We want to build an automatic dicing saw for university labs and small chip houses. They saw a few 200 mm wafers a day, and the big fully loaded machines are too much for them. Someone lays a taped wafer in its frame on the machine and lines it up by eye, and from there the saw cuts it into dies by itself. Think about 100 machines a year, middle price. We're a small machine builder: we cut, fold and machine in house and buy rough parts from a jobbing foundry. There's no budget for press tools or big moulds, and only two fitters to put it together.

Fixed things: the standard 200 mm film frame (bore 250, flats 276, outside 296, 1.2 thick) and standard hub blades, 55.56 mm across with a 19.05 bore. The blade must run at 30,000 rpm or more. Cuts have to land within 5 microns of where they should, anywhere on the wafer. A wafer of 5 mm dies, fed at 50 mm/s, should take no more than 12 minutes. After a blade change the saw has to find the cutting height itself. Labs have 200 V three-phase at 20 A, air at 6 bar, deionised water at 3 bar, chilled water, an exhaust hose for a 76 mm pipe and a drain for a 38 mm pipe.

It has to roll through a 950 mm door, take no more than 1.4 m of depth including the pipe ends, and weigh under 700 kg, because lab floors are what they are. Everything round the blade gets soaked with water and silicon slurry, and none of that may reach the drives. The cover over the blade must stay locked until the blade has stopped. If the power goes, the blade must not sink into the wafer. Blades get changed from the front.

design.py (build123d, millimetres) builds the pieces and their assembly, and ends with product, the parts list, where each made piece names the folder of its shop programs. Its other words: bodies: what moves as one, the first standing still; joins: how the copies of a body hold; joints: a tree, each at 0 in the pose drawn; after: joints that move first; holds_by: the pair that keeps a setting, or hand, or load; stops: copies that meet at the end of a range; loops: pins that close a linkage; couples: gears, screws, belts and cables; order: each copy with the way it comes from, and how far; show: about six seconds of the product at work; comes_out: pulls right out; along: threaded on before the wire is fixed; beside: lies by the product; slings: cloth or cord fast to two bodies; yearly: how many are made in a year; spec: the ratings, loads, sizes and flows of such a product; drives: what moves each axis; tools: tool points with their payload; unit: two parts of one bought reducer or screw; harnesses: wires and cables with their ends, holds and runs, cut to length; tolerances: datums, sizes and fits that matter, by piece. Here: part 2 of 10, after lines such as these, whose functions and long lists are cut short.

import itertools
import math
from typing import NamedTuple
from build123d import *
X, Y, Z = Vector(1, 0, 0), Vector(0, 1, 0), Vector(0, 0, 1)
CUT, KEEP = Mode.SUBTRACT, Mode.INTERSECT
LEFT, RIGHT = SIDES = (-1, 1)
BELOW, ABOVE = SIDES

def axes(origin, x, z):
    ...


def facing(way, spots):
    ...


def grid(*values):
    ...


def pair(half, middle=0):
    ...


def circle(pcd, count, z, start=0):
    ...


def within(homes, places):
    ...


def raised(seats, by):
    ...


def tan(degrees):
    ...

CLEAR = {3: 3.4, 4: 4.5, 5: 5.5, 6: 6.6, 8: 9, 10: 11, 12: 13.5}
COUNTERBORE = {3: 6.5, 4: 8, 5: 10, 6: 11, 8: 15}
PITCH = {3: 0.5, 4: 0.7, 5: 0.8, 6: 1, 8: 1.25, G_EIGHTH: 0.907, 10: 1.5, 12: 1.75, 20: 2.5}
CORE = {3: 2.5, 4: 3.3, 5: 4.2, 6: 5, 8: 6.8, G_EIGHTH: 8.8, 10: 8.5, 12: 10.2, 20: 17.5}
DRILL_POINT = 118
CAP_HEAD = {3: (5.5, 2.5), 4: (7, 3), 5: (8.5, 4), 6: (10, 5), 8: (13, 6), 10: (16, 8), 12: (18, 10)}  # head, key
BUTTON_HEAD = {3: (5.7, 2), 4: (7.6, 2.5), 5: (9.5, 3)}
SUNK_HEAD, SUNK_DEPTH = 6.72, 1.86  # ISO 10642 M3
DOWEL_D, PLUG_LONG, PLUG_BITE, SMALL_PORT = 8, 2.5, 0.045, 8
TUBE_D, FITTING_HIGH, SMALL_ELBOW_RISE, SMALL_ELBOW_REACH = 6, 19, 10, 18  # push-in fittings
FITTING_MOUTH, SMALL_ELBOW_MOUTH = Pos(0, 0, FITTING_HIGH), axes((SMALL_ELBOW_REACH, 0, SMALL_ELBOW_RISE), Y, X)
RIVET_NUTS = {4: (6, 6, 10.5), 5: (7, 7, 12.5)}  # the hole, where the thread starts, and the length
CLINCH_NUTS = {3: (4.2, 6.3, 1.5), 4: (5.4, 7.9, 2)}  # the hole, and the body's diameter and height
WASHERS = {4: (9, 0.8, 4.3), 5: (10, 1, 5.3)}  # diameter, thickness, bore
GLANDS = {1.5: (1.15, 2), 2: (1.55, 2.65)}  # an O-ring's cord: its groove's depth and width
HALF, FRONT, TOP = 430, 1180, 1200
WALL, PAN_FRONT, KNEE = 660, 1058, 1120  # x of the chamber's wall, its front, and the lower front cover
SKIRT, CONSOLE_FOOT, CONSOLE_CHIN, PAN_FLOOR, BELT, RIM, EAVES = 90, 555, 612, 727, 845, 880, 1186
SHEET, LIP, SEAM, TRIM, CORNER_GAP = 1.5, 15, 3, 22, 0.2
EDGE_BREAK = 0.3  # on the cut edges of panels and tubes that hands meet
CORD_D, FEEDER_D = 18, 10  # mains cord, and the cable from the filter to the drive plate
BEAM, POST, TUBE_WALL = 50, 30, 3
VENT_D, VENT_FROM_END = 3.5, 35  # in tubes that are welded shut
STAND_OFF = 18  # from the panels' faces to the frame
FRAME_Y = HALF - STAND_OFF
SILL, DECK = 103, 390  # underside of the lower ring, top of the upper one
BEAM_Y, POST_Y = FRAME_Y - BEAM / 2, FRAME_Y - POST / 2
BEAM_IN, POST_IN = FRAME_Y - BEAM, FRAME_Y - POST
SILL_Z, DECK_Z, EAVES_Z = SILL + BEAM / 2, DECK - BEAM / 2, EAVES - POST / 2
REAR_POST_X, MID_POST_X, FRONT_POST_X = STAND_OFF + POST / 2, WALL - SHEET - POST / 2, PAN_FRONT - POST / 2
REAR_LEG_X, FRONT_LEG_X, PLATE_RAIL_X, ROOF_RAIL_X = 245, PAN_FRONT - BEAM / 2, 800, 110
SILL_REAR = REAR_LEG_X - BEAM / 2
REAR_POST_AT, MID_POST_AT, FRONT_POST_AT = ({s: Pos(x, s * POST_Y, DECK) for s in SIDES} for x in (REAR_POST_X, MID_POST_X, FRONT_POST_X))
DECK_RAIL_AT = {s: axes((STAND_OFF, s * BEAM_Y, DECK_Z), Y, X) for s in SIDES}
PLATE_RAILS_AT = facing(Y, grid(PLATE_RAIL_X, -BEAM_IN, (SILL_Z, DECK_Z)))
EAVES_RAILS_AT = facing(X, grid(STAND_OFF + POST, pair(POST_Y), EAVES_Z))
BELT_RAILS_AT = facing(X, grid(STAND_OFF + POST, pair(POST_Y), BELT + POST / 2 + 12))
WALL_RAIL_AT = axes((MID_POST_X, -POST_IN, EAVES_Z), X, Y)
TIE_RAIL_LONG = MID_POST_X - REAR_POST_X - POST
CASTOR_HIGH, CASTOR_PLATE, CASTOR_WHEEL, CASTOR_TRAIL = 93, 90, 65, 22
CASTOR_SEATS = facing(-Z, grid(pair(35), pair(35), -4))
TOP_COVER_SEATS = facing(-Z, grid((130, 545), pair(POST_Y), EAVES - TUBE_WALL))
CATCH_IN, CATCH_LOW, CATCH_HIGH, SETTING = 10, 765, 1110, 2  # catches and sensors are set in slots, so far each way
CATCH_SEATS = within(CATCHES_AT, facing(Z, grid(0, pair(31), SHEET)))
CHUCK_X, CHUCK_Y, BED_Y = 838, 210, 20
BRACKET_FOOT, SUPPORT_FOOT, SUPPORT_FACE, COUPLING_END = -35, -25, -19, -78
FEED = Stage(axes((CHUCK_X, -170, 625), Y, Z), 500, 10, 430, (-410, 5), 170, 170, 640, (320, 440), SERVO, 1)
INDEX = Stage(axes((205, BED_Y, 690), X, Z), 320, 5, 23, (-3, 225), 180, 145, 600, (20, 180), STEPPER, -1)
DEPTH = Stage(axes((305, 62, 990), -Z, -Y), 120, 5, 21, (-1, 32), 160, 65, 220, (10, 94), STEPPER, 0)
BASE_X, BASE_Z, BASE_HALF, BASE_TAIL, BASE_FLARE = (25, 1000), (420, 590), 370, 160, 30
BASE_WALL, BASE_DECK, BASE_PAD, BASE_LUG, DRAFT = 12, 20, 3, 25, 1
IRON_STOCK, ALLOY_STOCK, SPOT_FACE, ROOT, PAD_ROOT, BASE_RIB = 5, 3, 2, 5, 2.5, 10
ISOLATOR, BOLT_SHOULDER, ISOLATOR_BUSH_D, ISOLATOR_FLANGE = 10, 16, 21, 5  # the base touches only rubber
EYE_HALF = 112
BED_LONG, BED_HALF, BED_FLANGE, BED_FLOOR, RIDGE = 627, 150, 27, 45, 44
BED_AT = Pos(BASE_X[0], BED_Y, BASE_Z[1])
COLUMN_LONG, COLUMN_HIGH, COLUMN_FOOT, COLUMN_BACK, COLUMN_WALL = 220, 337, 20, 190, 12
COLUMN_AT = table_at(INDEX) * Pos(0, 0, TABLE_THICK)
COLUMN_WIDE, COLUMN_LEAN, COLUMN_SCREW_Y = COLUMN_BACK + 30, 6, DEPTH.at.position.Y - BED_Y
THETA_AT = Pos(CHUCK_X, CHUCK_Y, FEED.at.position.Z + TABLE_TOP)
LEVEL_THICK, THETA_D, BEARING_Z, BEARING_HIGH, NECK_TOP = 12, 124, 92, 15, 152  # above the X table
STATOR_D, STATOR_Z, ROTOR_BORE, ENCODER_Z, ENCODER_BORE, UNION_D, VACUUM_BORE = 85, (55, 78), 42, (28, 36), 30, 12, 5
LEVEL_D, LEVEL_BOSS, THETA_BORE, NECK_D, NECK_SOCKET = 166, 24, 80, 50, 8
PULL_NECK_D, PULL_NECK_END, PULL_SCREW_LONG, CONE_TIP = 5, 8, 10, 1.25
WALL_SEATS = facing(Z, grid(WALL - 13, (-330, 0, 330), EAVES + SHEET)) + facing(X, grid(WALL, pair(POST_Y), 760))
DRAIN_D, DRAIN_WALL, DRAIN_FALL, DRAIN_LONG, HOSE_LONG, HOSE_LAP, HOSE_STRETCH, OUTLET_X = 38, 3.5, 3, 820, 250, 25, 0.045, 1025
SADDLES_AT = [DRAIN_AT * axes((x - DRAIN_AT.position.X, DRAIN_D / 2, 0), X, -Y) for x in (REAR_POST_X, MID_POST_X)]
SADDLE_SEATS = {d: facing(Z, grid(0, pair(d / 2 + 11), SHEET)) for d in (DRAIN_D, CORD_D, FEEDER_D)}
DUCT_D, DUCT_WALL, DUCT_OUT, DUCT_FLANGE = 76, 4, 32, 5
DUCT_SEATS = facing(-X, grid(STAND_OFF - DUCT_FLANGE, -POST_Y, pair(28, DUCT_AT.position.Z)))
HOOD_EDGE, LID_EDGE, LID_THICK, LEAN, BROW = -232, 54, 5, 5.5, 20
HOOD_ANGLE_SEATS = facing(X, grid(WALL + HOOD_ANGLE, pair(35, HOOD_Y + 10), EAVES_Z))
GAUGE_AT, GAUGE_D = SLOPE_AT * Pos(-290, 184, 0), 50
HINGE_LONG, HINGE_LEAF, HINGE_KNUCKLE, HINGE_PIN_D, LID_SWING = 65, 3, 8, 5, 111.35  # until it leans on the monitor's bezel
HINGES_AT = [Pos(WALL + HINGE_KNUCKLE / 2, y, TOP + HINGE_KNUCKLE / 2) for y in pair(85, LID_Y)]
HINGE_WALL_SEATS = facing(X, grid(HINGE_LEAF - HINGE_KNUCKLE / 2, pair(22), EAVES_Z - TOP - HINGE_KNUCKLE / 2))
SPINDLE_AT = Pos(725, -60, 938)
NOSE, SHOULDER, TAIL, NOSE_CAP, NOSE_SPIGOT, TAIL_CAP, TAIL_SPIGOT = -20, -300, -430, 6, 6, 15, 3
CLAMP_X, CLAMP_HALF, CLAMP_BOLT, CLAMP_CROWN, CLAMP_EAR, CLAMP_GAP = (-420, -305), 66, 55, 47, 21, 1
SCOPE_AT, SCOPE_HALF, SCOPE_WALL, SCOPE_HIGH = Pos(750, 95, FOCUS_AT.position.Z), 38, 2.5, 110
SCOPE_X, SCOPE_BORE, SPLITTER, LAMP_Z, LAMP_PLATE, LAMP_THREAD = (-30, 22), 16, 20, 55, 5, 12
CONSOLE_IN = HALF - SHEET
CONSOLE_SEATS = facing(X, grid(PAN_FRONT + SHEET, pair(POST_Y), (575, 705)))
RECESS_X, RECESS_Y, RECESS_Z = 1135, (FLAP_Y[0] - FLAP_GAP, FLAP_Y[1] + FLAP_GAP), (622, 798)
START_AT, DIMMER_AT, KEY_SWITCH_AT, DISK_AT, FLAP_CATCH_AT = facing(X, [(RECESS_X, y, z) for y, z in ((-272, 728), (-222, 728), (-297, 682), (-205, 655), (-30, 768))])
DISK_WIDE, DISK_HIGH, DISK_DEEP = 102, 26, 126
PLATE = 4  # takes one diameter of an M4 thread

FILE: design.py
VALVE_X, VALVE_Y, VALVE_Z, VALVE_FLANGE, OUTRIGGER_Y = 75, (-BEAM_IN, 60), (SILL + POST, 590), 35, (-300, 20)
VALVE_PLATE_AT = axes((VALVE_X, sum(VALVE_Y) / 2, sum(VALVE_Z) / 2), Y, X)
OUTRIGGERS_AT = facing(X, grid(VALVE_X, OUTRIGGER_Y, SILL + POST / 2))
VALVE_PLATE_SEATS = facing(Z, grid(VALVE_X + 22, OUTRIGGER_Y, VALVE_Z[0] + PLATE)) + facing(Y, grid(VALVE_X + 22, PLATE - BEAM_IN, DECK_Z))
DRIVE_X = PLATE_RAIL_X + BEAM / 2 + PLATE
DRIVE_PLATE_AT = axes((DRIVE_X - PLATE, 0, (SILL + DECK) / 2), Y, X)
DRIVE_PLATE_HALF = 340
DRIVE_PLATE_SEATS = facing(X, grid(DRIVE_X, (9 - DRIVE_PLATE_HALF, 0, DRIVE_PLATE_HALF - 9), (SILL_Z, DECK_Z)))
BOX_X, BOX_HALF, BOX_Z = (PLATE_RAIL_X + BEAM / 2, FRONT_LEG_X - BEAM / 2), 370, (SILL + BEAM, DECK - BEAM)  # sheets shut the frame's front bay round the drive plate
BOX_DECK_X, BOX_DECK_HALF, BOX_DOOR_Z, BOX_DOOR_DEEP, STUD_HOLE = (BOX_X[0] - 13, BOX_X[1] + 4), 384, (145, 344), 36, 5.7
BOX_ENTRIES = {LEFT: [(290, 310)], RIGHT: [(174, 196), (284, 324)]}
BOX_ROOF_SEATS = facing(Z, grid((850, 980), pair(374), DECK + SHEET))
BOX_DOOR_AT = axes((PAN_FRONT + BOX_DOOR_DEEP, 0, sum(BOX_DOOR_Z) / 2), -Y, -X)
BOX_DOOR_STUDS = facing(X, grid(PAN_FRONT, pair(BEAM_Y), pair(65, BOX_DOOR_AT.position.Z)))
RESISTOR_AT, RESISTOR_SIZE, RESISTOR_STUDS = axes((935, -BOX_HALF, 215), X, Y), (90, 40, 20), facing(Z, grid(pair(55), 0, 0))
BREAKER_X, BREAKER_Y, FILTER_Y, BREAKER_Z = 80, 225, 315, (890, 1090)
CORD_CLAMP_AT, FEEDER_CLAMP_AT = (axes((BREAKER_X, y, 902), Z, -X) for y in (BREAKER_Y, FILTER_Y))
CORD_CLAMP_SEATS = within(CORD_CLAMP_AT, SADDLE_SEATS[CORD_D]) + within(FEEDER_CLAMP_AT, SADDLE_SEATS[FEEDER_D])
EARTH_STUDS = {  # what each is welded to, and its place: x the way its wire leaves
    "cord": ("Breaker bracket-1", axes((BREAKER_X, 280, 975), -Y, -X)),
    "feeder": ("Breaker bracket-1", axes((BREAKER_X, 355, 1000), -Z, -X)),
    "bracket": ("Breaker bracket-1", axes((BREAKER_X, 360, 930), -Z, -X)),
    "post": ("Right rear post-1", axes((REAR_POST_X, POST_IN, 840), Z, -Y)),
    "rail": ("Cross rail-4", axes((FRONT_LEG_X, -240, DECK), Y, Z)),
}
EARTH_STUDS_AT, STUD_FLANGE, EARTH_WASHER, LOCK_WASHER = [place for _, place in EARTH_STUDS.values()], 1, 1, 1.2
PANEL_IN, TAB_RISE = HALF - SHEET, 4
PANEL_EARTHS = {  # each panel's lead: the tube that it starts from, and the tabs on tube and panel, x along the blade
    **{f"{tier} side panel-{k}": (f"{rail} rail-{k}", axes((300, s * POST_Y, under), X, -Z), axes((420, s * PANEL_IN, z), -Z, Y * -s))
       for tier, rail, under, z in (("Upper", "Eaves", EAVES - POST, 1120), ("Lower", "Belt", BELT_RAILS_AT[0].position.Z - POST / 2, 815)) for k, s in enumerate(SIDES, 1)},
    "Rear panel-1": ("Roof rail-1", axes((ROOF_RAIL_X, -200, EAVES - POST), Y, -Z), axes((SHEET, -150, 1120), -Z, X)),
    "Front cover-1": ("Cross rail-4", axes((PAN_FRONT, -320, DECK_Z), Y, X), axes((KNEE - SHEET, -200, 450), -Z, -X)),
}
EARTH_TABS_AT = [tabs[end] for end in (1, 2) for tabs in PANEL_EARTHS.values()]
BASE_FRONT = BASE_X[1] - 3  # the floor of its spot faces
BASE_EARTH_AT = axes((BASE_FRONT, -170, 470), -Z, X)
EARTH_RINGS_AT = within([*within(EARTH_STUDS_AT, [Pos(0, 0, STUD_FLANGE)]), BASE_EARTH_AT], [Pos(0, 0, EARTH_WASHER)])
BREAKER_BRACKET_AT = Pos(BREAKER_X, POST_IN, BREAKER_Z[0])
BREAKER_BRACKET_SEATS = facing(-Y, grid(REAR_POST_X, POST_IN - PLATE, (920, 1060)))
LUG = 2  # thickness of the feet of the units below
TRUNKING_LONG, TRUNKING_WIDE, TRUNKING_HIGH, TRUNKING_WALL, TRUNKING_FLOOR = 644, 40, 60, 1.5, 1.5  # slotted wiring ducts
TRUNKING_Y, FINGER_PITCH, FINGER_WIDE, FINGER_ROOT = (DECK_Z - SILL_Z) / 2, 12.5, 6, 12
TRUNKING_AT = {side: DRIVE_PLATE_AT * Pos(0, side * TRUNKING_Y, PLATE) for side in SIDES}
TRUNKING_SEATS = within(list(TRUNKING_AT.values()), facing(Z, grid((-280, -95, 95, 280), 0, TRUNKING_FLOOR + WASHERS[4][1])))
MAINS_LAYER, LOW_VOLT_LAYER, STEPPER_LAYER = 22, 37, 49  # how far off the plate each kind lies in the ducts
SOCKETS = {"pluggable 3.81 8": (31.3, 11, 6), "pluggable 3.81 6": (23.6, 11, 6), "JST XH 5": (14.8, 5.7, 5), "JST XH 3": (9.8, 5.7, 5),  # the room for each plug
           "IDC 34": (47.6, 6, 6.5), "KK 4": (10.2, 5.8, 6)}


class Strip(NamedTuple):
    """Screw terminals in a unit's top or bottom."""
    side: int
    count: int
    pitch: float
    layer: float = MAINS_LAYER
    middle: float = 0


class Unit(NamedTuple):
    places: list  # the middle of its back: x across, y up, z off the plate
    size: tuple
    holes: list
    ports: tuple = ()  # half their span, and their height off the plate
    strips: list = ()
    socket: tuple = ()  # its plug, and its mouth


def on_valve_plate(*spots):
    return [axes((VALVE_X, y, z), -Y, -X) for y, z in spots]


def on_drive_plate(*ys):
    return [DRIVE_PLATE_AT * Pos(y, 0, PLATE) for y in ys]


def drive_unit(ys, size, holes, strips, pins):
    return Unit(on_drive_plate(*ys), size, holes, strips=strips, socket=(f"pluggable 3.81 {pins}", axes((size[0] / 2 - 17, size[1] / 2 - 42, size[2]), Y, Z)))


def through(count, pitch):
    return [Strip(side, count, pitch) for side in (ABOVE, BELOW)]


STUB = 9  # push-in ports of the manifolds
STOP_VALVE = Unit(on_valve_plate((-305, 552)), (40, 36, 50), grid(0, pair(25)), (34, 30))
AIR_FILTER = Unit(on_valve_plate((-280, 450)), (94, 40, 55), grid(pair(20), 28), (59, 30))
REGULATOR = Unit(on_valve_plate((-125, 350)), (42, 42, 36), grid(pair(33), 0), (27, 22))
AIR_GAUGE_AT = REGULATOR.places[0] * Pos(0, 0, REGULATOR.size[2] + 24)
VALVE_BLOCK = Unit(on_valve_plate((-72, 215)), (62, 120, 48), grid(0, pair(67)), socket=("JST XH 5", axes((-31, -35, 9), Y, -X)))
EJECTOR = Unit(on_valve_plate((8, 335)), (56, 100, 45), grid(0, pair(57)), socket=("JST XH 5", axes((0, -50, 22), X, -Y)))
EJECTOR_SUPPLY, EJECTOR_EXHAUST = axes((EJECTOR.size[0] / 4, EJECTOR.size[1] / 2, 30), Z, Y), Pos(0, -25, EJECTOR.size[2])  # G1/8
SEPARATOR = Unit(on_valve_plate((-48, 372)), (40, 30, 40), grid(pair(10), 23))
EJECTOR_PORTS, SEPARATOR_PORTS = (facing(Z, grid(pair(unit.size[0] / 4), y, unit.size[2] + STUB)) for unit, y in ((EJECTOR, 15), (SEPARATOR, 0)))
WATER_VALVE = Unit(on_valve_plate((-240, 235), (-325, 190)), (44, 30, 28), grid(0, pair(26)), (32, 14))
COIL_TABS, COIL_TAB_PITCH = axes((0, -22, 46), X, -Y), 10
PRESSURE_SWITCH = Unit(on_valve_plate((-185, 165)), (36, 36, 62), grid(pair(25), 0), socket=("JST XH 3", axes((-18, 0, 22), Y, -X)))
VALVE_UNITS = STOP_VALVE, AIR_FILTER, REGULATOR, VALVE_BLOCK, EJECTOR, SEPARATOR, WATER_VALVE, PRESSURE_SWITCH
RECEIVER_AT, RECEIVER_D, RECEIVER_LONG, RECEIVER_AXIS = axes((REAR_LEG_X, -140, SILL + BEAM), Y, Z), 150, 330, 83
RECEIVER_PORTS, RECEIVER_STUDS = facing(X, grid(RECEIVER_LONG / 2, 0, pair(20, RECEIVER_AXIS))), facing(Z, grid(pair(RECEIVER_LONG / 2 + 15), pair(12), 0))
UNIT_STUDS = within(RECEIVER_AT, RECEIVER_STUDS) + within(RESISTOR_AT, RESISTOR_STUDS)
FRAME_STUD_SEATS = raised(BOX_DOOR_STUDS, SHEET) + raised(UNIT_STUDS, LUG)
TORQUE_OFF = Strip(ABOVE, 1, 5, STEPPER_LAYER)
INVERTER = drive_unit((-275,), (105, 119, 158), grid(pair(46.5), pair(65.5)), [Strip(ABOVE, 4, 7.5), Strip(ABOVE, 3, 5, LOW_VOLT_LAYER, 30), Strip(BELOW, 2, 7.5, middle=-25)], 6)
SERVO_DRIVE = drive_unit((-185, -130), (40, 144, 170), grid(0, pair(78)), [Strip(ABOVE, 3, 7.5), TORQUE_OFF], 8)
ENCODER_SOCKET = "pluggable 3.81 6", SERVO_DRIVE.socket[1] * Pos(-42, 0, 0)
STEPPER_DRIVE = drive_unit((-75, -30), (34, 100, 76), grid(0, pair(56)), [Strip(BELOW, 2, 5), TORQUE_OFF], 8)
MOTOR_STEP, MOTOR_PITCH = (18, 14), 4  # the step in a drive's front that takes the motor's cores
POWER_SUPPLY = Unit(on_drive_plate(15), (30, 145, 97), grid(0, pair(78)), strips=[Strip(ABOVE, 3, 7.5), Strip(BELOW, 2, 7.5, LOW_VOLT_LAYER)])
DIN_RAIL = Unit(on_drive_plate(185), (300, 35, 7.5), grid(pair(144), 0))
DRIVE_UNITS = INVERTER, SERVO_DRIVE, STEPPER_DRIVE, POWER_SUPPLY, DIN_RAIL
CONTACTOR = Unit(on_drive_plate(272), (45, 85, 97), [], strips=[*through(2, 10), Strip(BELOW, 4, 7.5, LOW_VOLT_LAYER), Strip(BELOW, 2, 7.5, STEPPER_LAYER)])
CONTROL_BREAKER = Unit(on_drive_plate(313), (36, 85, 68), [], strips=through(2, 18))
LINES, LOW_VOLTS, STEPPER_VOLTS = ("L1", "L2", "L3"), ("+24V_IN", "GND"), ("STEPPER +24V", "GND")
DRIVE_LINES, CONTROL_LINES = [f"DRIVE {line}" for line in LINES], [f"CONTROL {line}" for line in LINES[:2]]
TERMINALS = {  # from left to right; combs join those of one name, and GND to the first PE; the PE terminals clamp the rail; the safety circuit's is a 1 A fuse on the 24 V comb
    "bond": ("PE",), "z driver": STEPPER_VOLTS, "y driver": STEPPER_VOLTS, "steppers": (STEPPER_VOLTS[0], LOW_VOLTS[0]), "24 V": LOW_VOLTS, "safety": ("SAFETY +24V", "GND"),
    "control": (*CONTROL_LINES, "PE"), "monitor": (*CONTROL_LINES, "PE"),
    "theta drive": (*DRIVE_LINES[:2], "PE"), "x drive": (*DRIVE_LINES[:2], "PE"), "inverter": (*LINES, "PE"),
    "tap": LINES[:2], "mains": (*LINES, "PE"),
}
TERMINAL_LIST, TERMINAL_PITCH, END_STOP = [(name, net) for name, nets in TERMINALS.items() for net in nets], 5.2, 5
TERMINAL_ROW = Unit(on_drive_plate(153), (len(TERMINAL_LIST) * TERMINAL_PITCH + 2 * END_STOP, 48, 47), [], strips=through(len(TERMINAL_LIST), TERMINAL_PITCH))
TORQUE_OFFS = {"X": ("Servo drive-1", SERVO_DRIVE), "Theta": ("Servo drive-2", SERVO_DRIVE), "Y": ("Stepper driver-1", STEPPER_DRIVE), "Z": ("Stepper driver-2", STEPPER_DRIVE)}
SAFETY = {  # the safety controller's strips, and their nets
    "supply": (Strip(BELOW, 2, 5, LOW_VOLT_LAYER), TERMINALS["safety"]),
    "chain": (Strip(ABOVE, 4, 5, 74), ("TEST_1", "CHANNEL_1", "TEST_2", "CHANNEL_2")),
    "lock": (Strip(ABOVE, 4, 5, 62), ("RESET", "RELEASE", "LOCKED", "STOPPED")),
    "contactor": (Strip(BELOW, 4, 5, STEPPER_LAYER), ("TEST_1", "FEEDBACK", "COIL", "GND")),
    "brake": (Strip(BELOW, 2, 5, 74), ("Z BRAKE+", "Z BRAKE-")),
    "spindle": (Strip(ABOVE, 3, 5, LOW_VOLT_LAYER), ("SPINDLE_GO", "SPINDLE_TORQUE", "STANDSTILL")),
    **{f"{axis} torque": (TORQUE_OFF._replace(middle=5 * k - 7.5), (f"{axis.upper()}_TORQUE",)) for k, axis in enumerate(TORQUE_OFFS)},
}
SAFETY_CONTROLLER = Unit(on_drive_plate(45.5), (22.5, 99, 114), [], strips=[strip for strip, _ in SAFETY.values()])
BREAKER = Unit([axes((BREAKER_X, BREAKER_Y, 1045), -Y, -X)], (75, 86, 56), grid(pair(44), 0), strips=through(3, 25))
LINE_FILTER = Unit([axes((BREAKER_X, FILTER_Y, 1045), -Y, -X)], (50, 56, 45), grid(0, pair(35)), strips=through(3, 12))


class Link(NamedTuple):
    """Wires from a group of terminals, or from a strip of the safety controller, through a duct to a unit's strip."""
    group: str
    copy: str
    unit: Unit
    strip: int
    lane: float  # outward from the duct's middle
    mm2: float
    amps: float


LINKS = {
    "Contactor feed": Link("mains", "Contactor-1", CONTACTOR, 0, -10, 2.5, 5.6),
    "Contactor outlet": Link("x drive", "Contactor-1", CONTACTOR, 1, -10, 2.5, 5.6),
    "Control breaker feed": Link("tap", "Control breaker-1", CONTROL_BREAKER, 0, 2, 2.5, 2),
    "Control breaker outlet": Link("control", "Control breaker-1", CONTROL_BREAKER, 1, 2, 1, 2),
    "Power supply feed": Link("control", "Power supply-1", POWER_SUPPLY, 0, -13, 1, 1.7),
    "Theta drive feed": Link("theta drive", "Servo drive-2", SERVO_DRIVE, 0, -6, 2.5, 2.8),
    "X drive feed": Link("x drive", "Servo drive-1", SERVO_DRIVE, 0, 3, 2.5, 2.8),
    "Inverter feed": Link("inverter", "Spindle inverter-1", INVERTER, 0, 12, 2.5, 5),
    "Power supply outlet": Link("24 V", "Power supply-1", POWER_SUPPLY, 1, -10, 1.5, 6.5),
    "Z driver feed": Link("z driver", "Stepper driver-2", STEPPER_DRIVE, 0, -2, 1, 2),
    "Y driver feed": Link("y driver", "Stepper driver-1", STEPPER_DRIVE, 0, 6, 1, 2),
    "Stepper supply": Link("steppers", "Contactor-1", CONTACTOR, 3, -10, 1.5, 4),  # through its third main pole
    "Safety supply": Link("safety", "Safety controller-1", SAFETY_CONTROLLER, 0, 0, 0.5, 0.7),
    "Contactor coil wires": Link("contactor", "Contactor-1", CONTACTOR, 2, 10, 0.5, 0.25),  # to the mirror contact 21 and 22, A1 and A2
    "Spindle stop wires": Link("spindle", "Spindle inverter-1", INVERTER, 1, 0, 0.5, 0.02),
    **{f"{axis} torque-off wire": Link(f"{axis} torque", *drive, 1, 6 * k - 9, 0.5, 0.02) for k, (axis, drive) in enumerate(TORQUE_OFFS.items())},
}


def row_strip(group, side, count):
    """So many terminals of the row, from the first of this group on."""
    first = [name for name, _ in TERMINAL_LIST].index(group)
    return Strip(side, count, TERMINAL_PITCH, middle=(first + (count - len(TERMINAL_LIST)) / 2) * TERMINAL_PITCH)


def strip_at(unit, strip):
    return axes((strip.middle, strip.side * unit.size[1] / 2, strip.layer), X, Y * strip.side)


def in_a_row(place, count, pitch):
    return [place * Pos((k - (count - 1) / 2) * pitch, 0, 0) for k in range(count)]


def place_of(copy, unit):
    return unit.places[int(copy.rpartition("-")[2]) - 1]


def safety_end(name):
    return "Safety controller-1", SAFETY_CONTROLLER, SAFETY[name][0]


def link_ends(link):
    strip = link.unit.strips[link.strip]
    start = safety_end(link.group) if link.group in SAFETY else ("Terminal row-1", TERMINAL_ROW, row_strip(link.group, strip.side, strip.count))
    return start, (link.copy, link.unit, strip)


def strip_y(copy, unit, strip):
    return place_of(copy, unit).position.Y + strip.middle


FEEDER_END, MONITOR_END, CONSOLE_END = [("Terminal row-1", TERMINAL_ROW, row_strip(*end)) for end in (("mains", BELOW, 4), ("monitor", ABOVE, 3), ("24 V", ABOVE, 2))]
CONSOLE_FEED_Y = 89


def unit_seats(*units):
    return [seat for unit in units for seat in within(unit.places, [Pos(*hole, LUG) for hole in unit.holes])]


def ports(unit):
    half, high = unit.ports
    return [axes((s * half, 0, high), Y, X * s) for s in SIDES]


def elbow_at(unit, side, way, copy=0):
    """An elbow in the unit's left or right port, swivelled to look this way."""
    return axes((unit.places[copy] * ports(unit)[side == LEFT]).position, way, Y * side)


PORT_THREAD, PORT_PITCH, ELBOW_RISE, ELBOW_REACH = 13.157, 1.337, 14, 22  # G1/4
ELBOWS_AT = {
    "air inlet": elbow_at(STOP_VALVE, RIGHT, -X), "stop valve": elbow_at(STOP_VALVE, LEFT, -Z),
    "filter in": elbow_at(AIR_FILTER, LEFT, Z), "filter out": elbow_at(AIR_FILTER, RIGHT, -Z),
    "regulator in": elbow_at(REGULATOR, LEFT, -Z), "regulator out": elbow_at(REGULATOR, RIGHT, -Z),
    "blade water inlet": elbow_at(WATER_VALVE, RIGHT, -X), "blade valve": elbow_at(WATER_VALVE, LEFT, Z),
    "shower water inlet": elbow_at(WATER_VALVE, LEFT, -X, 1), "shower valve": elbow_at(WATER_VALVE, RIGHT, -X, 1),
}
SHELF_AT, SHELF_X, SHELF_Y = Pos(0, 0, DECK), (52, 150), (255, FRAME_Y - 5)
SHELF_SEATS = facing(Z, grid((70, 130), BEAM_Y, DECK + PLATE))
HOOD_GLAND_AT, UNION_SPAN = axes((840, HOOD_EDGE, 1110), X, Y), (-20, 14)
SHELF_UNIONS_AT, HOOD_UNIONS_AT = facing(Z, grid(70, (275, 300, 325), DECK + PLATE) + grid(100, (300, 325), DECK + PLATE)), in_a_row(HOOD_GLAND_AT, 2, 60)
UNIONS_AT = SHELF_UNIONS_AT + HOOD_UNIONS_AT
FLOW_SWITCH_AT = SHELF_UNIONS_AT[-1] * axes((0, 0, UNION_SPAN[0]), X, -Z)  # in the coolant's return
FLOW_SWITCH_LEAD = axes((15, 0, 25), Y, X)
GAUGE_CONNECTOR_AT = GAUGE_AT * axes((0, 0, -26), X, -Z)
TONGUE_Y, TONGUE_HIGH = 305, 175  # the loom is tied to it

# ---------------------------------------------------------------- Sizes: cable ways
ROD_D, ROD_LAP, VALVE_LOOM_Y, DRIVE_LOOM_Y = 8, 10, 170, 30
RODS = {  # lacing rods: the length, where each copy starts, and what it is welded to
    "Side rod": (FRONT_LEG_X - REAR_LEG_X + 2 * ROD_LAP, facing(X, grid(REAR_LEG_X - ROD_LAP, BEAM_IN - ROD_D / 2, (185, 305))), ("Leg-2", "Leg-4", "Leg-6")),
    "Deck rod": (PLATE_RAIL_X - REAR_LEG_X + 2 * ROD_LAP, facing(X, [(REAR_LEG_X - ROD_LAP, 130, DECK + ROD_D / 2)]), ("Cross rail-2", "Plate rail-2")),
    "Post rod": (FRONT_POST_X - MID_POST_X + 2 * ROD_LAP, facing(X, [(MID_POST_X - ROD_LAP, POST_IN - ROD_D / 2, 603)]), ("Right middle post-1", "Right front post-1")),
    "Console rod": (2 * CONSOLE_IN, facing(Y, [(PAN_FRONT + 14, -CONSOLE_IN, 596)]), ("Left console end-1", "Right console end-1")),
}
BRIDGE_HIGH, MOUNT_SIDE, MOUNT_HIGH, PILLAR_FLATS, PILLAR_HIGH = 6.5, 19, 4.5, 10, 26
BRIDGES = {  # what each is welded to, and its place: x along the cable, z off the frame
    "post top": ("Right middle post-1", axes((MID_POST_X, POST_IN, 1090), -Z, -Y)),
    "post upper": ("Right middle post-1", axes((MID_POST_X, POST_IN, 955), -Z, -Y)),
    "post middle": ("Right middle post-1", axes((MID_POST_X, POST_IN, 820), -Z, -Y)),
    "post drain": ("Right middle post-1", axes((MID_POST_X - POST / 2, POST_Y - 5, 680), -Z, -X)),
    "post lower": ("Right middle post-1", axes((MID_POST_X - POST / 2, POST_Y - 5, 565), -Z, -X)),
    "post base": ("Right middle post-1", axes((MID_POST_X - POST / 2, POST_Y - 5, 490), -Z, -X)),
    "post foot": ("Right deck rail-1", axes((MID_POST_X + 20, BEAM_IN + 10, DECK), X, Z)),
    "right deck": ("Right deck rail-1", axes((730, BEAM_IN, DECK_Z), -Z, -Y)),
    "left deck": ("Left deck rail-1", axes((765, -BEAM_Y, DECK), -X, Z)),
    "left rail": ("Left deck rail-1", axes((700, -BEAM_IN, DECK_Z), -Z, Y)),
    "shelf side": ("Right deck rail-1", axes((REAR_POST_X, BEAM_IN, DECK_Z), -Z, -Y)),
    "rear leg": ("Leg-2", axes((SILL_REAR, BEAM_IN + 10, 260), -Z, -X)),
    "rear rail": ("Cross rail-2", axes((REAR_LEG_X, TONGUE_Y, DECK - BEAM), X, -Z)),
    "front leg": ("Leg-6", axes((FRONT_LEG_X, BEAM_IN, 230), -Z, -Y)),
    **{f"sill {k}": ("Cross rail-3", axes((FRONT_LEG_X, y, SILL + BEAM), -Y, Z)) for k, y in enumerate((265, 145, 25, -95, -215), 1)},
    "feed": ("Leg-5", axes((FRONT_LEG_X, -BEAM_IN, 255), -Z, Y)),
    "theta": ("Cross rail-4", axes((PAN_FRONT, -70, DECK_Z), -Z, X)),
    "drives 1": ("Cross rail-4", axes((PAN_FRONT, DRIVE_LOOM_Y, DECK_Z), -Z, X)),
    **{f"drives {k}": ("Cross rail-4", axes((FRONT_LEG_X + 12, y, DECK - BEAM), -Y, -Z)) for k, y in ((2, -60), (3, -175))},
    "valve rail": ("Cross rail-4", axes((FRONT_LEG_X, VALVE_LOOM_Y, DECK), -X, Z)),
    "console rail": ("Cross rail-4", axes((PAN_FRONT, CONSOLE_FEED_Y, DECK_Z), -Z, X)),
    "water": ("Eaves rail-1", axes((490, -POST_IN, EAVES_Z), X, Y)),
}
COLUMN_TOP, COLUMN_REAR = COLUMN_AT.position.Z + COLUMN_HIGH, COLUMN_AT * Pos(-COLUMN_LONG / 2, 0, -IRON_STOCK) * Rot(0, DRAFT, 0)
SENSOR_LANE, WALL_LANE_Y, WALL_LANE_Z, DETECTOR_LANE_Z = -42, 320, 1138, 1117
MOUNTS = {  # what each is stuck to, and its place
    **{f"x sensors {k}": ("Base-1", FEED.at * Pos(x, SENSOR_LANE, BRACKET_FOOT)) for k, x in enumerate((70, 180, 290, 400), 1)},
    **{f"y sensors {k}": ("Y bed-1", INDEX.at * Pos(x, SENSOR_LANE, BRACKET_FOOT)) for k, x in enumerate((100, 240), 1)},
    "y sensors 3": ("Y bed-1", BED_AT * Pos(555, SENSOR_LANE, BED_FLOOR)),
    **{f"z sensors {k}": ("Column-1", DEPTH.at * Pos(x, SENSOR_LANE, z)) for k, x, z in ((1, 60, BRACKET_FOOT), (2, 155, SUPPORT_FOOT))},
    "brush": ("Column-1", axes((225, 63, COLUMN_TOP), Y, Z)),
    **{name: ("Column-1", axes((405, y, COLUMN_TOP), -X, Z)) for name, y in (("arm hose", 115), ("arm", 155))},
    "scale 1": ("Y saddle-1", axes((206, -20, COLUMN_AT.position.Z), Y, Z)),
    **{f"scale {k}": ("Column-1", COLUMN_REAR * axes((0, y, z), Z, -X)) for k, y, z in ((2, 70, 110), (3, 130, 240), (4, 130, 325))},
    "lamp": ("Microscope body-1", SCOPE_AT * axes((SCOPE_X[1], -10, 92), Z, X)),
    **{f"wall {k}": ("Chamber wall-1", axes((WALL - SHEET, WALL_LANE_Y, z), Z, -X)) for k, z in enumerate((742, 850, 958, 1066), 1)},
    **{f"wall {k}": ("Chamber wall-1", axes((WALL - SHEET, y, WALL_LANE_Z), -Y, -X)) for k, y in enumerate((240, 95, -50), 5)},
    **{f"wall {k}": ("Chamber wall-1", axes((WALL - SHEET, -195, z), -Y, -X)) for k, z in enumerate((DETECTOR_LANE_Z, WALL_LANE_Z), 8)},
    **{f"hood {k}": ("Hood partition-1", axes((x, HOOD_EDGE - SHEET, z), -X, -Y)) for k, x, z in ((1, 880, 1178), (2, 745, 1135), (3, 745, 1160))},
    "pan": ("Drain pan-1", axes((PAN_FRONT, 170, 740), Y - Z, X)),
    **{name: ("Control recess-1", axes((RECESS_X - SHEET, y, z), way, -X)) for name, y, z, way in (
        ("inputs 1", 304, 700, -Z), ("inputs 2", 304, 650, -Z), ("stop 1", 331, 750, -Z), ("stop 2", 331, 640, -Z),
        ("pulses 1", -45, 690, -Z), ("pulses 2", -45, 635, -Z), ("disk", -70, 785, -Y))},
    "disk top": ("Disk drive-1", DISK_AT * axes((38, DISK_HIGH / 2, -80), -Z, Y)),
    **{f"valves {k}": ("Valve plate-1", axes((VALVE_X, y, z), way, -X)) for k, (y, z, way) in enumerate((
        (49, 320, -Z), (49, 215, -Z), (-10, 148, -Y), (-125, 148, -Y), (-230, 148, -Y)), 1)},
    "flow 1": ("Hose shelf-1", axes((120, 266, DECK), -Y, -Z)),
    "flow 2": ("Base-1", axes((62, BED_Y + EYE_HALF + 10, BASE_Z[0]), -Y, -Z)),
    "box roof": ("Drive box roof-1", axes((950, CONSOLE_FEED_Y, DECK), -X, -Z)),
    "box side": ("Left drive box side-1", axes((900, -BOX_HALF, 300), X, Y)),
}
PILLARS = {  # what each is screwed into, and its place
    "column": ("Column-1", COLUMN_AT * axes(((COLUMN_WALL - COLUMN_LONG) / 2 + COLUMN_LEAN, 150, COLUMN_HIGH), Y, Z)),
    "column top": ("Column-1", axes((280, 197, COLUMN_TOP), Y, Z)),
    **{name: ("Base-1", axes((x, y, BASE_Z[1] - BASE_PAD), way, Z)) for name, x, y, way in (
        ("vacuum 1", 610, 225, -X), ("vacuum 2", 470, 225, -X), ("vacuum 3", 330, 225, -X), ("vacuum 4", 190, 225, -X),
        ("deck 1", 590, 330, X), ("deck 2", 470, 305, X), ("deck 3", 672, 270, Y), ("deck 4", 672, 125, Y), ("x sensors 5", 920, 355, -X))},
    **{f"{name} drop": ("Base-1", axes((BASE_FRONT, y, 520), -Z, X)) for name, y in (("theta", -25), ("drives", DRIVE_LOOM_Y), ("console", CONSOLE_FEED_Y), ("valve", VALVE_LOOM_Y))},
}
HOLDERS = {"Tie bridge": (BRIDGES, BRIDGE_HIGH), "Tie mount": (MOUNTS, MOUNT_HIGH), "Tie pillar": (PILLARS, PILLAR_HIGH)}


def holders(piece, *hosts):
    """The copies of this kind of holder, with their places; if hosts are named, only those on them."""
    return {f"{piece}-{k}": place for k, (host, place) in enumerate(HOLDERS[piece][0].values(), 1) if host in hosts or not hosts}


BASE_FRONT_SEATS = [BASE_EARTH_AT, *(place for name, (_, place) in PILLARS.items() if name.endswith("drop"))]
THETA_LEAD, ENCODER_LEAD = axes((STATOR_D / 2, 0, STATOR_Z[0] + 4), Y, X), axes((THETA_BORE / 2, 0, sum(ENCODER_Z) / 2), Y, X)
RETURN_SEAT = Rot(0, 0, -18) * axes((THETA_D / 2, 0, 45), Y, X)
CHAIN_WIDE, CHAIN_HIGH, CHAIN_WALL, CHAIN_BAR, CHAIN_BEND, CHAIN_PITCH, CHAIN_END_LONG = 28, 19, 4, 2, 50, 20, 22  # one chain at each side of the X table
CHAINS_X, CHAIN_ENDS_Y, CHAIN_TURN_Y = pair(131, CHUCK_X), (60, 270), 273
CHAIN_TIE, CHAIN_TONGUE, CHAIN_LANE = CHAIN_END_LONG + 5, (3, 5), 4
TROUGH_Y, TROUGH_WIDE, TROUGH_HIGH, TROUGH_THICK, CHAIN_BRACKET = (36, 290), 36, 22, 2, 6
TROUGHS_AT = [Pos(x, 0, BASE_Z[1] - BASE_PAD) for x in CHAINS_X]
CHAINS_AT = raised(TROUGHS_AT, TROUGH_THICK)
CHAIN_ENDS = [axes((0, y, z), -X, Z) for y, z in zip(CHAIN_ENDS_Y, (0, 2 * CHAIN_BEND))]  # the fixed one and the moving one
CHAIN_ENDS_AT = [place * end for end in CHAIN_ENDS for place in CHAINS_AT]
CHAIN_SEATS, TROUGH_SEATS = facing(Z, grid(0, (9, 17), CHAIN_BAR)), [Pos(0, TROUGH_Y[1] - 10, TROUGH_THICK)]
CHAIN_BRACKETS_AT, CHAIN_BRACKET_Y = [THETA_AT * axes((0, 0, CHAIN_BRACKET / 2), X * s, Z * s) for s in SIDES], (34, 56)
CHAIN_BRACKET_SEATS = within(THETA_AT, facing(Z, grid(pair(85), (40, 50), CHAIN_BRACKET)))
GLAND_SEAT = axes((TAIL - TAIL_CAP, 0, -23), Y, -X)
DETECTOR_LEAD_D = 4
STAY_AT, STAY_LONG, STAY_HIGH, STAY_THICK = SPINDLE_AT * Pos(CLAMP_X[0], 48, CLAMP_HALF), 157, 45, 6
STAY_SEATS = facing(Z, grid((9, 25), 0, STAY_THICK))

# ---------------------------------------------------------------- Sizes: rivet nuts in the frame
WALL_RAIL_SEATS, DRAIN_SADDLE_SEATS = HOOD_ANGLE_SEATS + within(HINGES_AT, HINGE_WALL_SEATS), within(SADDLES_AT, SADDLE_SEATS[DRAIN_D])

RIVETED = {  # for each thread: the tube, the screws, and what lies between their heads and the tube
    4: [("Wall rail-1", WALL_SEATS[:3], SHEET), ("Wall rail-1", WALL_RAIL_SEATS, SHEET + HINGE_LEAF), ("Left middle post-1", WALL_SEATS[3:4], SHEET),
        ("Right middle post-1", WALL_SEATS[4:] + DRAIN_SADDLE_SEATS[2:], SHEET), ("Right rear post-1", DRAIN_SADDLE_SEATS[:2], SHEET), ("Left rear post-1", DUCT_SEATS, DUCT_FLANGE),
        ("Left deck rail-1", BOX_ROOF_SEATS[::2], SHEET), ("Right deck rail-1", BOX_ROOF_SEATS[1::2], SHEET)],
    5: [("Left front post-1", CONSOLE_SEATS[:2], SHEET), ("Right front post-1", CONSOLE_SEATS[2:], SHEET),
        *((tube, [seat], PLATE) for tube, seat in zip(("Outrigger-1", "Outrigger-2", "Left deck rail-1"), VALVE_PLATE_SEATS)), ("Right deck rail-1", SHELF_SEATS, PLATE),
        ("Plate rail-1", DRIVE_PLATE_SEATS[::2], PLATE), ("Plate rail-2", DRIVE_PLATE_SEATS[1::2], PLATE), ("Right rear post-1", BREAKER_BRACKET_SEATS, PLATE)]}
RIVET_NUTS_AT = {thread: [place for _, seats, between in rows for place in raised(seats, -between)] for thread, rows in RIVETED.items()}


# ---------------------------------------------------------------- Features

def seen_from(home):
    """Features inside this are given in the machine's frame, for a piece whose origin lies at home."""
    return Locations(home.inverse())


def outline(corners):
    """A closed sketch through corners (u, v) or (u, v, radius); a negative radius is a chamfer of that size."""
    spots, turns, edges = [Vector(*corner[:2]) for corner in corners], [], []
    for k, (spot, corner) in enumerate(zip(spots, corners)):
        if len(corner) == 2:
            turns.append([spot])
            continue
        back, on = (spots[k - 1] - spot).normalized(), (spots[(k + 1) % len(spots)] - spot).normalized()
        radius, half = corner[2], math.radians(back.get_angle(on)) / 2
        run = radius / math.tan(half)
        crown = spot + (back + on).normalized() * (radius / math.sin(half) - radius)
        turns.append([spot + back * run, crown, spot + on * run] if radius > 0 else [spot - back * radius, spot - on * radius])
    for k, turn in enumerate(turns):
        if (turns[k - 1][-1] - turn[0]).length > 1e-6:
            edges.append(Edge.make_line(turns[k - 1][-1], turn[0]))
        if len(turn) > 1:
            edges.append(Edge.make_three_point_arc(*turn) if len(turn) == 3 else Edge.make_line(*turn))
    return Face(Wire(edges))


def oblong(us, vs, radius=0):
    corners = (us[0], vs[0]), (us[1], vs[0]), (us[1], vs[1]), (us[0], vs[1])
    return outline([(*corner, radius) if radius else corner for corner in corners])


def symmetric(half):
    return outline([*half, *((-u, *rest) for u, *rest in reversed(half))])


def folded(path, thick):
    """The section of a folded sheet that lies left of path. A third number is an inside radius other than one thickness."""
    spots = [Vector(*corner[:2]) for corner in path]
    lefts = [Z.cross(b - a).normalized() for a, b in zip(spots, spots[1:])]
    near, far = [], []
    for spot, corner, before, after in zip(spots, path, lefts[:1] + lefts, lefts + lefts[-1:]):
        other = spot + (before + after) * (thick / (1 + before.dot(after)))
        inside, turn = corner[2] if len(corner) > 2 else thick, before.cross(after).Z
        near.append((spot.X, spot.Y, inside + thick * (turn > 0)) if before is not after else (spot.X, spot.Y))
        far.append((other.X, other.Y, inside + thick * (turn < 0)) if before is not after else (other.X, other.Y))
    return outline(near + far[::-1])


def prism(axis, span, sketch, mode=Mode.ADD):
    """A sketch extruded along an axis. Its u and v are y, z along X; x, z along Y; x, y along Z."""
    plane = Plane.YZ if axis is X else Plane.XZ if axis is Y else Plane.XY
    add(extrude(Pos(axis * min(span)) * (plane * sketch), abs(span[1] - span[0]), dir=axis, mode=Mode.PRIVATE), mode=mode)


def drafted(sketch, span, draft=DRAFT, mode=Mode.ADD, rounded=0):
    """A sketch extruded upward and drawn in by a casting's draft; its top edges may be rounded."""
    body = extrude(Pos(0, 0, span[0]) * sketch, span[1] - span[0], dir=Z, taper=draft, mode=Mode.PRIVATE)
    add(body.solid().fillet(rounded, body.edges().group_by(Axis.Z)[-1]) if rounded else body, mode=mode)


def block(xs, ys, zs, mode=Mode.ADD):
    with Locations((sum(xs) / 2, sum(ys) / 2, sum(zs) / 2)):
        Box(*(abs(b - a) for a, b in (xs, ys, zs)), mode=mode)


def turned(profile, axis=Z, mode=Mode.ADD):
    """A profile of (radius, place along the axis), revolved."""
    body = revolve(Plane.XZ * outline(profile), Axis.Z, mode=Mode.PRIVATE)
    add(body if axis is Z else axes((0, 0, 0), Y, X) * body, mode=mode)


def barrel(d, span, bore=0, axis=Z, mode=Mode.ADD):
    turned([(bore / 2, span[0]), (d / 2, span[0]), (d / 2, span[1]), (bore / 2, span[1])], axis, mode)


def pegs(places, d, span, mode=Mode.ADD):
    with Locations(*places):
        barrel(d, span, mode=mode)


def drill(seats, d, depth):
    pegs(seats, d, (-depth, 0), CUT)


def clear(seats, thread, depth, sunk=0):
    """Clearance holes, counterbored if the heads lie sunk below the face."""
    drill(seats, CLEAR[thread], depth)
    if sunk:
        pegs(seats, COUNTERBORE[thread], (0, sunk), CUT)


def slots(seats, thread, depth):
    """Clearance holes that let a piece be set along x."""
    r = CLEAR[thread] / 2
    with Locations(*seats):
        prism(Z, (-depth, 0), oblong(pair(SETTING + r), pair(r), r), CUT)


def point(d):
    return d / 2 / tan(DRILL_POINT / 2)


def blind(seats, d, depth):
    """Holes that end in the drill's point."""
    with Locations(*seats):
        turned([(0, 0), (d / 2, 0), (d / 2, -depth), (0, -depth - point(d))], mode=CUT)


def tap(seats, thread, screw):
    """Holes that are tapped two pitches past a screw of this length, and drilled two more."""
    core, tapped, drilled = CORE[thread], screw + 2 * PITCH[thread], screw + 4 * PITCH[thread]
    with Locations(*seats):
        turned([(0, 0), (thread / 2, 0), (thread / 2, -tapped), (core / 2, -tapped), (core / 2, -drilled), (0, -drilled - point(core))], mode=CUT)


def seal_groove(d, at, cord, axis=Z):
    """The groove for an O-ring round a spigot that goes into a bore of this size."""
    deep, wide = GLANDS[cord]
    barrel(d + 1, pair(wide / 2, at), d - 2 * deep, axis, CUT)


def countersink(seats, depth, hole=CLEAR[3], head=SUNK_HEAD):
    with Locations(*seats):
        turned([(0, 0), (head / 2, 0), (hole / 2, (hole - head) / 2), (hole / 2, -depth), (0, -depth)], mode=CUT)


def hexagon(flats, span, mode=Mode.ADD):
    prism(Z, span, outline([tuple(corner.position)[:2] for corner in circle(flats / math.cos(math.pi / 6), 6, 0)]), mode)


def socket(plug, mouth):
    wide, thick, deep = SOCKETS[plug]
    with Locations(mouth):
        block(pair(wide / 2 + 0.2), pair(thick / 2 + 0.2), (-deep, 0), CUT)


def tray(long, wide, flanges, thick=SHEET):
    """A sheet on z = 0 with flanges folded up at its -x, +x, -y and +y edges; 0 leaves an edge plain. Flanges meet corner to corner, over a relief."""
    bend = 2 * thick
    xs, ys = ([s * (size / 2 - bend * bool(high)) for s, high in zip(SIDES, highs)] for size, highs in ((long, flanges[:2]), (wide, flanges[2:])))
    block(xs, ys, (0, thick))
    for axis, span, size, highs, beside in ((Y, ys, long, flanges[:2], flanges[2:]), (X, xs, wide, flanges[2:], flanges[:2])):
        closed = [end + s * (thick - CORNER_GAP) * bool(high) for s, end, high in zip(SIDES, span, beside)]
        for s, high in zip(SIDES, highs):
            if high:
                prism(axis, span, folded([(s * (size / 2 - bend), 0), (s * size / 2, 0), (s * size / 2, high)][::s], thick))
                prism(axis, closed, oblong(sorted((s * size / 2, s * (size / 2 - thick))), (bend, high)))


def break_edges(size, windows=False, longer=4 * SHEET):
    """Chamfers a sheet's cut outline on both faces, and its windows if hands reach them. A size of 0 leaves it as the laser cuts it."""
    if size:
        beside = {}
        for face in faces():
            for edge in (face if windows else face.outer_wire()).edges().filter_by(GeomType.LINE).filter_by(lambda each: each.length > longer):
                beside.setdefault(edge, []).append(face.normal_at(edge @ 0.5))
        chamfer([edge for edge, ways in beside.items() if len(ways) == 2 and abs(ways[0].dot(ways[1])) < 0.1], size)


# ---------------------------------------------------------------- Standard fasteners

def shank(d, length):
    return [(0, -length), (0.38 * d, -length), (d / 2, 0.12 * d - length)]


def make_cap_screw(d, length):
    head, key = CAP_HEAD[d]
    with BuildPart() as screw:
        turned([*shank(d, length), (d / 2, 0), (head / 2, 0), (head / 2, 0.9 * d), (0.45 * head, d), (0, d)])
        hexagon(key, (0.45 * d, d), CUT)
    return screw.part


def make_button_screw(d, length):
    head, key = BUTTON_HEAD[d]
    with BuildPart() as screw:
        turned([*shank(d, length), (d / 2, 0), (head / 2, 0), (head / 2, 0.55 * d, 0.5 * d), (0, 0.55 * d)])
        hexagon(key, (0.2 * d, d), CUT)
    return screw.part


def make_sunk_screw(d, length):
    with BuildPart() as screw:
        turned([*shank(d, length), (d / 2, -SUNK_DEPTH), (SUNK_HEAD / 2, 0), (0, 0)])
        hexagon(2, (-1.3, 0), CUT)
    return screw.part


def make_set_screw(d, length):
    with BuildPart() as screw:
        turned([*shank(d, length), (d / 2, 0), (0, 0)])
        hexagon(d / 2, (-d / 2, 0), CUT)
    return screw.part


def make_cone_screw(d, length):
    with BuildPart() as screw:
        turned([(0, -length), (CONE_TIP / 2, -length), (d / 2, (d - CONE_TIP) / 2 - length), (d / 2, 0), (0, 0)])
        hexagon(d / 2, (-d / 2, 0), CUT)
    return screw.part


def make_nut(d, flats, high):
    with BuildPart() as nut:
        turned([(d / 2, 0), (flats / 2, 0), (0.6 * flats, 0.06 * flats), (0.6 * flats, high - 0.06 * flats), (flats / 2, high), (d / 2, high)])
        hexagon(flats + 0.01, (0, high), KEEP)
    return nut.part


def make_dome_nut():
    with BuildPart() as nut:
        hexagon(7, (0, 3.2))
        turned([(0, 3.2), (3.3, 3.2), (3.3, 8, 3.1), (0, 8)])
        barrel(4, (0, 5.5), mode=CUT)
    return nut.part


def make_round(d, length, bore=0):
    with BuildPart() as piece:
        barrel(d, (0, length), bore)
    return piece.part


def make_flanged_bush(d, length, flange_d, flange, bore=CLEAR[4]):
    with BuildPart() as bush:
        turned([(bore / 2, 0), (d / 2, 0), (d / 2, length), (flange_d / 2, length), (flange_d / 2, length + flange), (bore / 2, length + flange)])
    return bush.part


def make_rivet_nut(thread):
    hole, start, length = RIVET_NUTS[thread]
    r = hole / 2 - 0.05
    with BuildPart() as nut:
        turned([(r + 0.55, 0), (r, -0.55), (r, -length), (thread / 2, -length), (thread / 2, -start), (r - 0.6, -start), (r - 0.6, 0)])
    return nut.part


def make_clinch_nut(thread):
    hole, body, high = CLINCH_NUTS[thread]
    with BuildPart() as nut:
        turned([(thread / 2, -0.9), (hole / 2, -0.9), (hole / 2, 0), (body / 2, 0), (body / 2, high), (thread / 2, high)])
    return nut.part


def make_base_bolt():
    r, top = BOLT_SHOULDER / 2 - 0.02, ISOLATOR + BASE_LUG + ISOLATOR_FLANGE
    with BuildPart() as bolt:
        turned([*shank(12, 18), (6, -4), (4.8, -4), (4.8, 0), (r, 0), (r, top), (12, top), (12, top + 10, -1), (0, top + 10)])
        hexagon(8, (top + 3.4, top + 10), CUT)
    return bolt.part


def make_lock_washer():
    with BuildPart() as washer:
        barrel(9.2, (0, LOCK_WASHER), 5.6)
        with Locations(Pos(0, 0, LOCK_WASHER / 2) * Rot(30, 0, 0)):
            block((0, 5), pair(0.15), pair(2), CUT)
    return washer.part


def make_sealing_plug(d):
    """As it is set: expanded into the wall of a hole of this size."""
    r = d / 2 + PLUG_BITE
    with BuildPart() as plug:
        turned([(0, 0), (r, 0), (r, -PLUG_LONG, -0.2), (0, -PLUG_LONG)])
    return plug.part


def make_dowel(d, length):
    with BuildPart() as dowel:
        turned([(0, 0), (d / 2, 0, -0.08 * d), (d / 2, length, -0.08 * d), (0, length)])
    return dowel.part


def make_push_in_fitting(thread, long, flats):
    with BuildPart() as fitting:
        turned([(0, -long), (thread / 2, -long), (thread / 2, 0), (4.9, 0), (4.9, FITTING_HIGH - 2.5), (3.8, FITTING_HIGH - 2.5), (3.8, FITTING_HIGH - 1),
                (5, FITTING_HIGH - 1), (5, FITTING_HIGH), (0, FITTING_HIGH)])
        hexagon(flats, (0, 5))
        drill([FITTING_MOUTH], TUBE_D, 15)
        Hole(thread / 4)
    return fitting.part


def make_small_elbow(thread, long, flats):
    neck = flats / 2 - 0.1
    with BuildPart() as elbow:
        turned([(0, -long), (thread / 2, -long), (thread / 2, 0), (neck, 0), (neck, 3.5), (5.5, 3.5), (5.5, SMALL_ELBOW_RISE + 6, 0.8), (0, SMALL_ELBOW_RISE + 6)])
        hexagon(flats, (0, 3))
        pegs([SMALL_ELBOW_MOUTH], 10, (-SMALL_ELBOW_REACH, 0))
        drill([SMALL_ELBOW_MOUTH], TUBE_D, SMALL_ELBOW_REACH + 2)
        barrel(thread / 2, (-long, SMALL_ELBOW_RISE), mode=CUT)
    return elbow.part


def make_tapping_screw():
    with BuildPart() as screw:
        turned([(0, -6.5), (1.45, -4.5), (1.45, 0), (2.8, 0), (2.8, 2.2, 1.6), (0, 2.2)])
        with PolarLocations(0, 2, angular_range=180):
            block(pair(1.5), pair(0.35), (0.8, 3), CUT)
    return screw.part


# ---------------------------------------------------------------- Frame

def box_tube(side, length):
    prism(Z, (0, length), oblong(pair(side / 2), pair(side / 2), TUBE_WALL))
    block(pair(side / 2 - TUBE_WALL), pair(side / 2 - TUBE_WALL), (0, length), CUT)


class Tube(NamedTuple):
    side: float
    length: float
    home: Location = None  # given where something is screwed to it
    vented: bool = False
    open_end: bool = False  # hands meet it in the rear bay


TUBES = {
    "Sill rail": Tube(BEAM, PAN_FRONT - SILL_REAR),
    "Cross rail": Tube(BEAM, 2 * BEAM_IN, vented=True),
    "Plate rail": Tube(BEAM, 2 * BEAM_IN, PLATE_RAILS_AT[0]),
    "Leg": Tube(BEAM, DECK - SILL - 2 * BEAM, vented=True),
    "Left deck rail": Tube(BEAM, PAN_FRONT - STAND_OFF, DECK_RAIL_AT[LEFT], open_end=True),
    "Right deck rail": Tube(BEAM, PAN_FRONT - STAND_OFF, DECK_RAIL_AT[RIGHT], open_end=True),
    "Left rear post": Tube(POST, EAVES - DECK, REAR_POST_AT[LEFT]),
    "Right rear post": Tube(POST, EAVES - DECK, REAR_POST_AT[RIGHT]),
    "Left middle post": Tube(POST, EAVES - DECK, MID_POST_AT[LEFT]),
    "Right middle post": Tube(POST, EAVES - DECK, MID_POST_AT[RIGHT]),
    "Left front post": Tube(POST, PAN_FLOOR - DECK, FRONT_POST_AT[LEFT]),
    "Right front post": Tube(POST, PAN_FLOOR - DECK, FRONT_POST_AT[RIGHT]),
    "Belt rail": Tube(POST, TIE_RAIL_LONG, vented=True),
    "Eaves rail": Tube(POST, TIE_RAIL_LONG, EAVES_RAILS_AT[0], vented=True),
    "Wall rail": Tube(POST, 2 * POST_IN, WALL_RAIL_AT, vented=True),
    "Roof rail": Tube(POST, 2 * POST_IN, vented=True),
    "Outrigger": Tube(POST, SILL_REAR - VALVE_X, OUTRIGGERS_AT[0]),
}


def make_frame_member(name):
    """A length of square tube, drilled for all that is screwed to the frame there."""
    side, length, home, vented, open_end = TUBES[name]
    with BuildPart() as member:
        box_tube(side, length)
        if open_end:
            chamfer(member.edges().group_by(Axis.Z)[0], EDGE_BREAK)
        if vented:
            drill(facing(X, [(side / 2, 0, VENT_FROM_END)]), VENT_D, TUBE_WALL)
        if home:
            with seen_from(home):
                tap(CATCH_SEATS, 3, 6)
                for thread, (hole, *_) in RIVET_NUTS.items():
                    countersink(RIVET_NUTS_AT[thread], TUBE_WALL + 1, hole, hole + 1)
                clear(TOP_COVER_SEATS, 5, TUBE_WALL, sunk=POST)
    return member.part


def make_castor_plate():
    with BuildPart() as plate:
        prism(Z, (0, SILL - CASTOR_HIGH), oblong(pair(CASTOR_PLATE / 2), pair(CASTOR_PLATE / 2), 5))
        tap(CASTOR_SEATS, 8, 12)
    return plate.part


def make_base_pad():
    with BuildPart() as pad:
        prism(Z, (0, BASE_Z[0] - ISOLATOR - DECK), oblong(pair(20), pair(28), 5))
        Hole(12 / 2)
    return pad.part


CASTOR_AXLE = axes((CASTOR_TRAIL, 0, CASTOR_WHEEL / 2 - CASTOR_HIGH), X, Y)


def make_castor_fork():
    axle_z = CASTOR_AXLE.position.Z
    with BuildPart() as fork:
        prism(Z, (-4, 0), oblong(pair(CASTOR_PLATE / 2), pair(CASTOR_PLATE / 2), 8))
        barrel(68, (-22, -4))
        for cheek in pair(2, -22.5), pair(2, 22.5):
            prism(Y, cheek, outline([(-23, -22), (CASTOR_TRAIL - 8, axle_z - 12, 8), (CASTOR_TRAIL + 14, axle_z - 12, 8), (23, -22)]))
        pegs([CASTOR_AXLE], 12, pair(27))
        clear(CASTOR_SEATS, 8, 4)
    return fork.part


def make_castor_wheel():
    with BuildPart() as wheel:
        turned([(6.05, -20), (CASTOR_WHEEL / 2, -20, 4), (CASTOR_WHEEL / 2, 20, 4), (6.05, 20)])
    return wheel.part
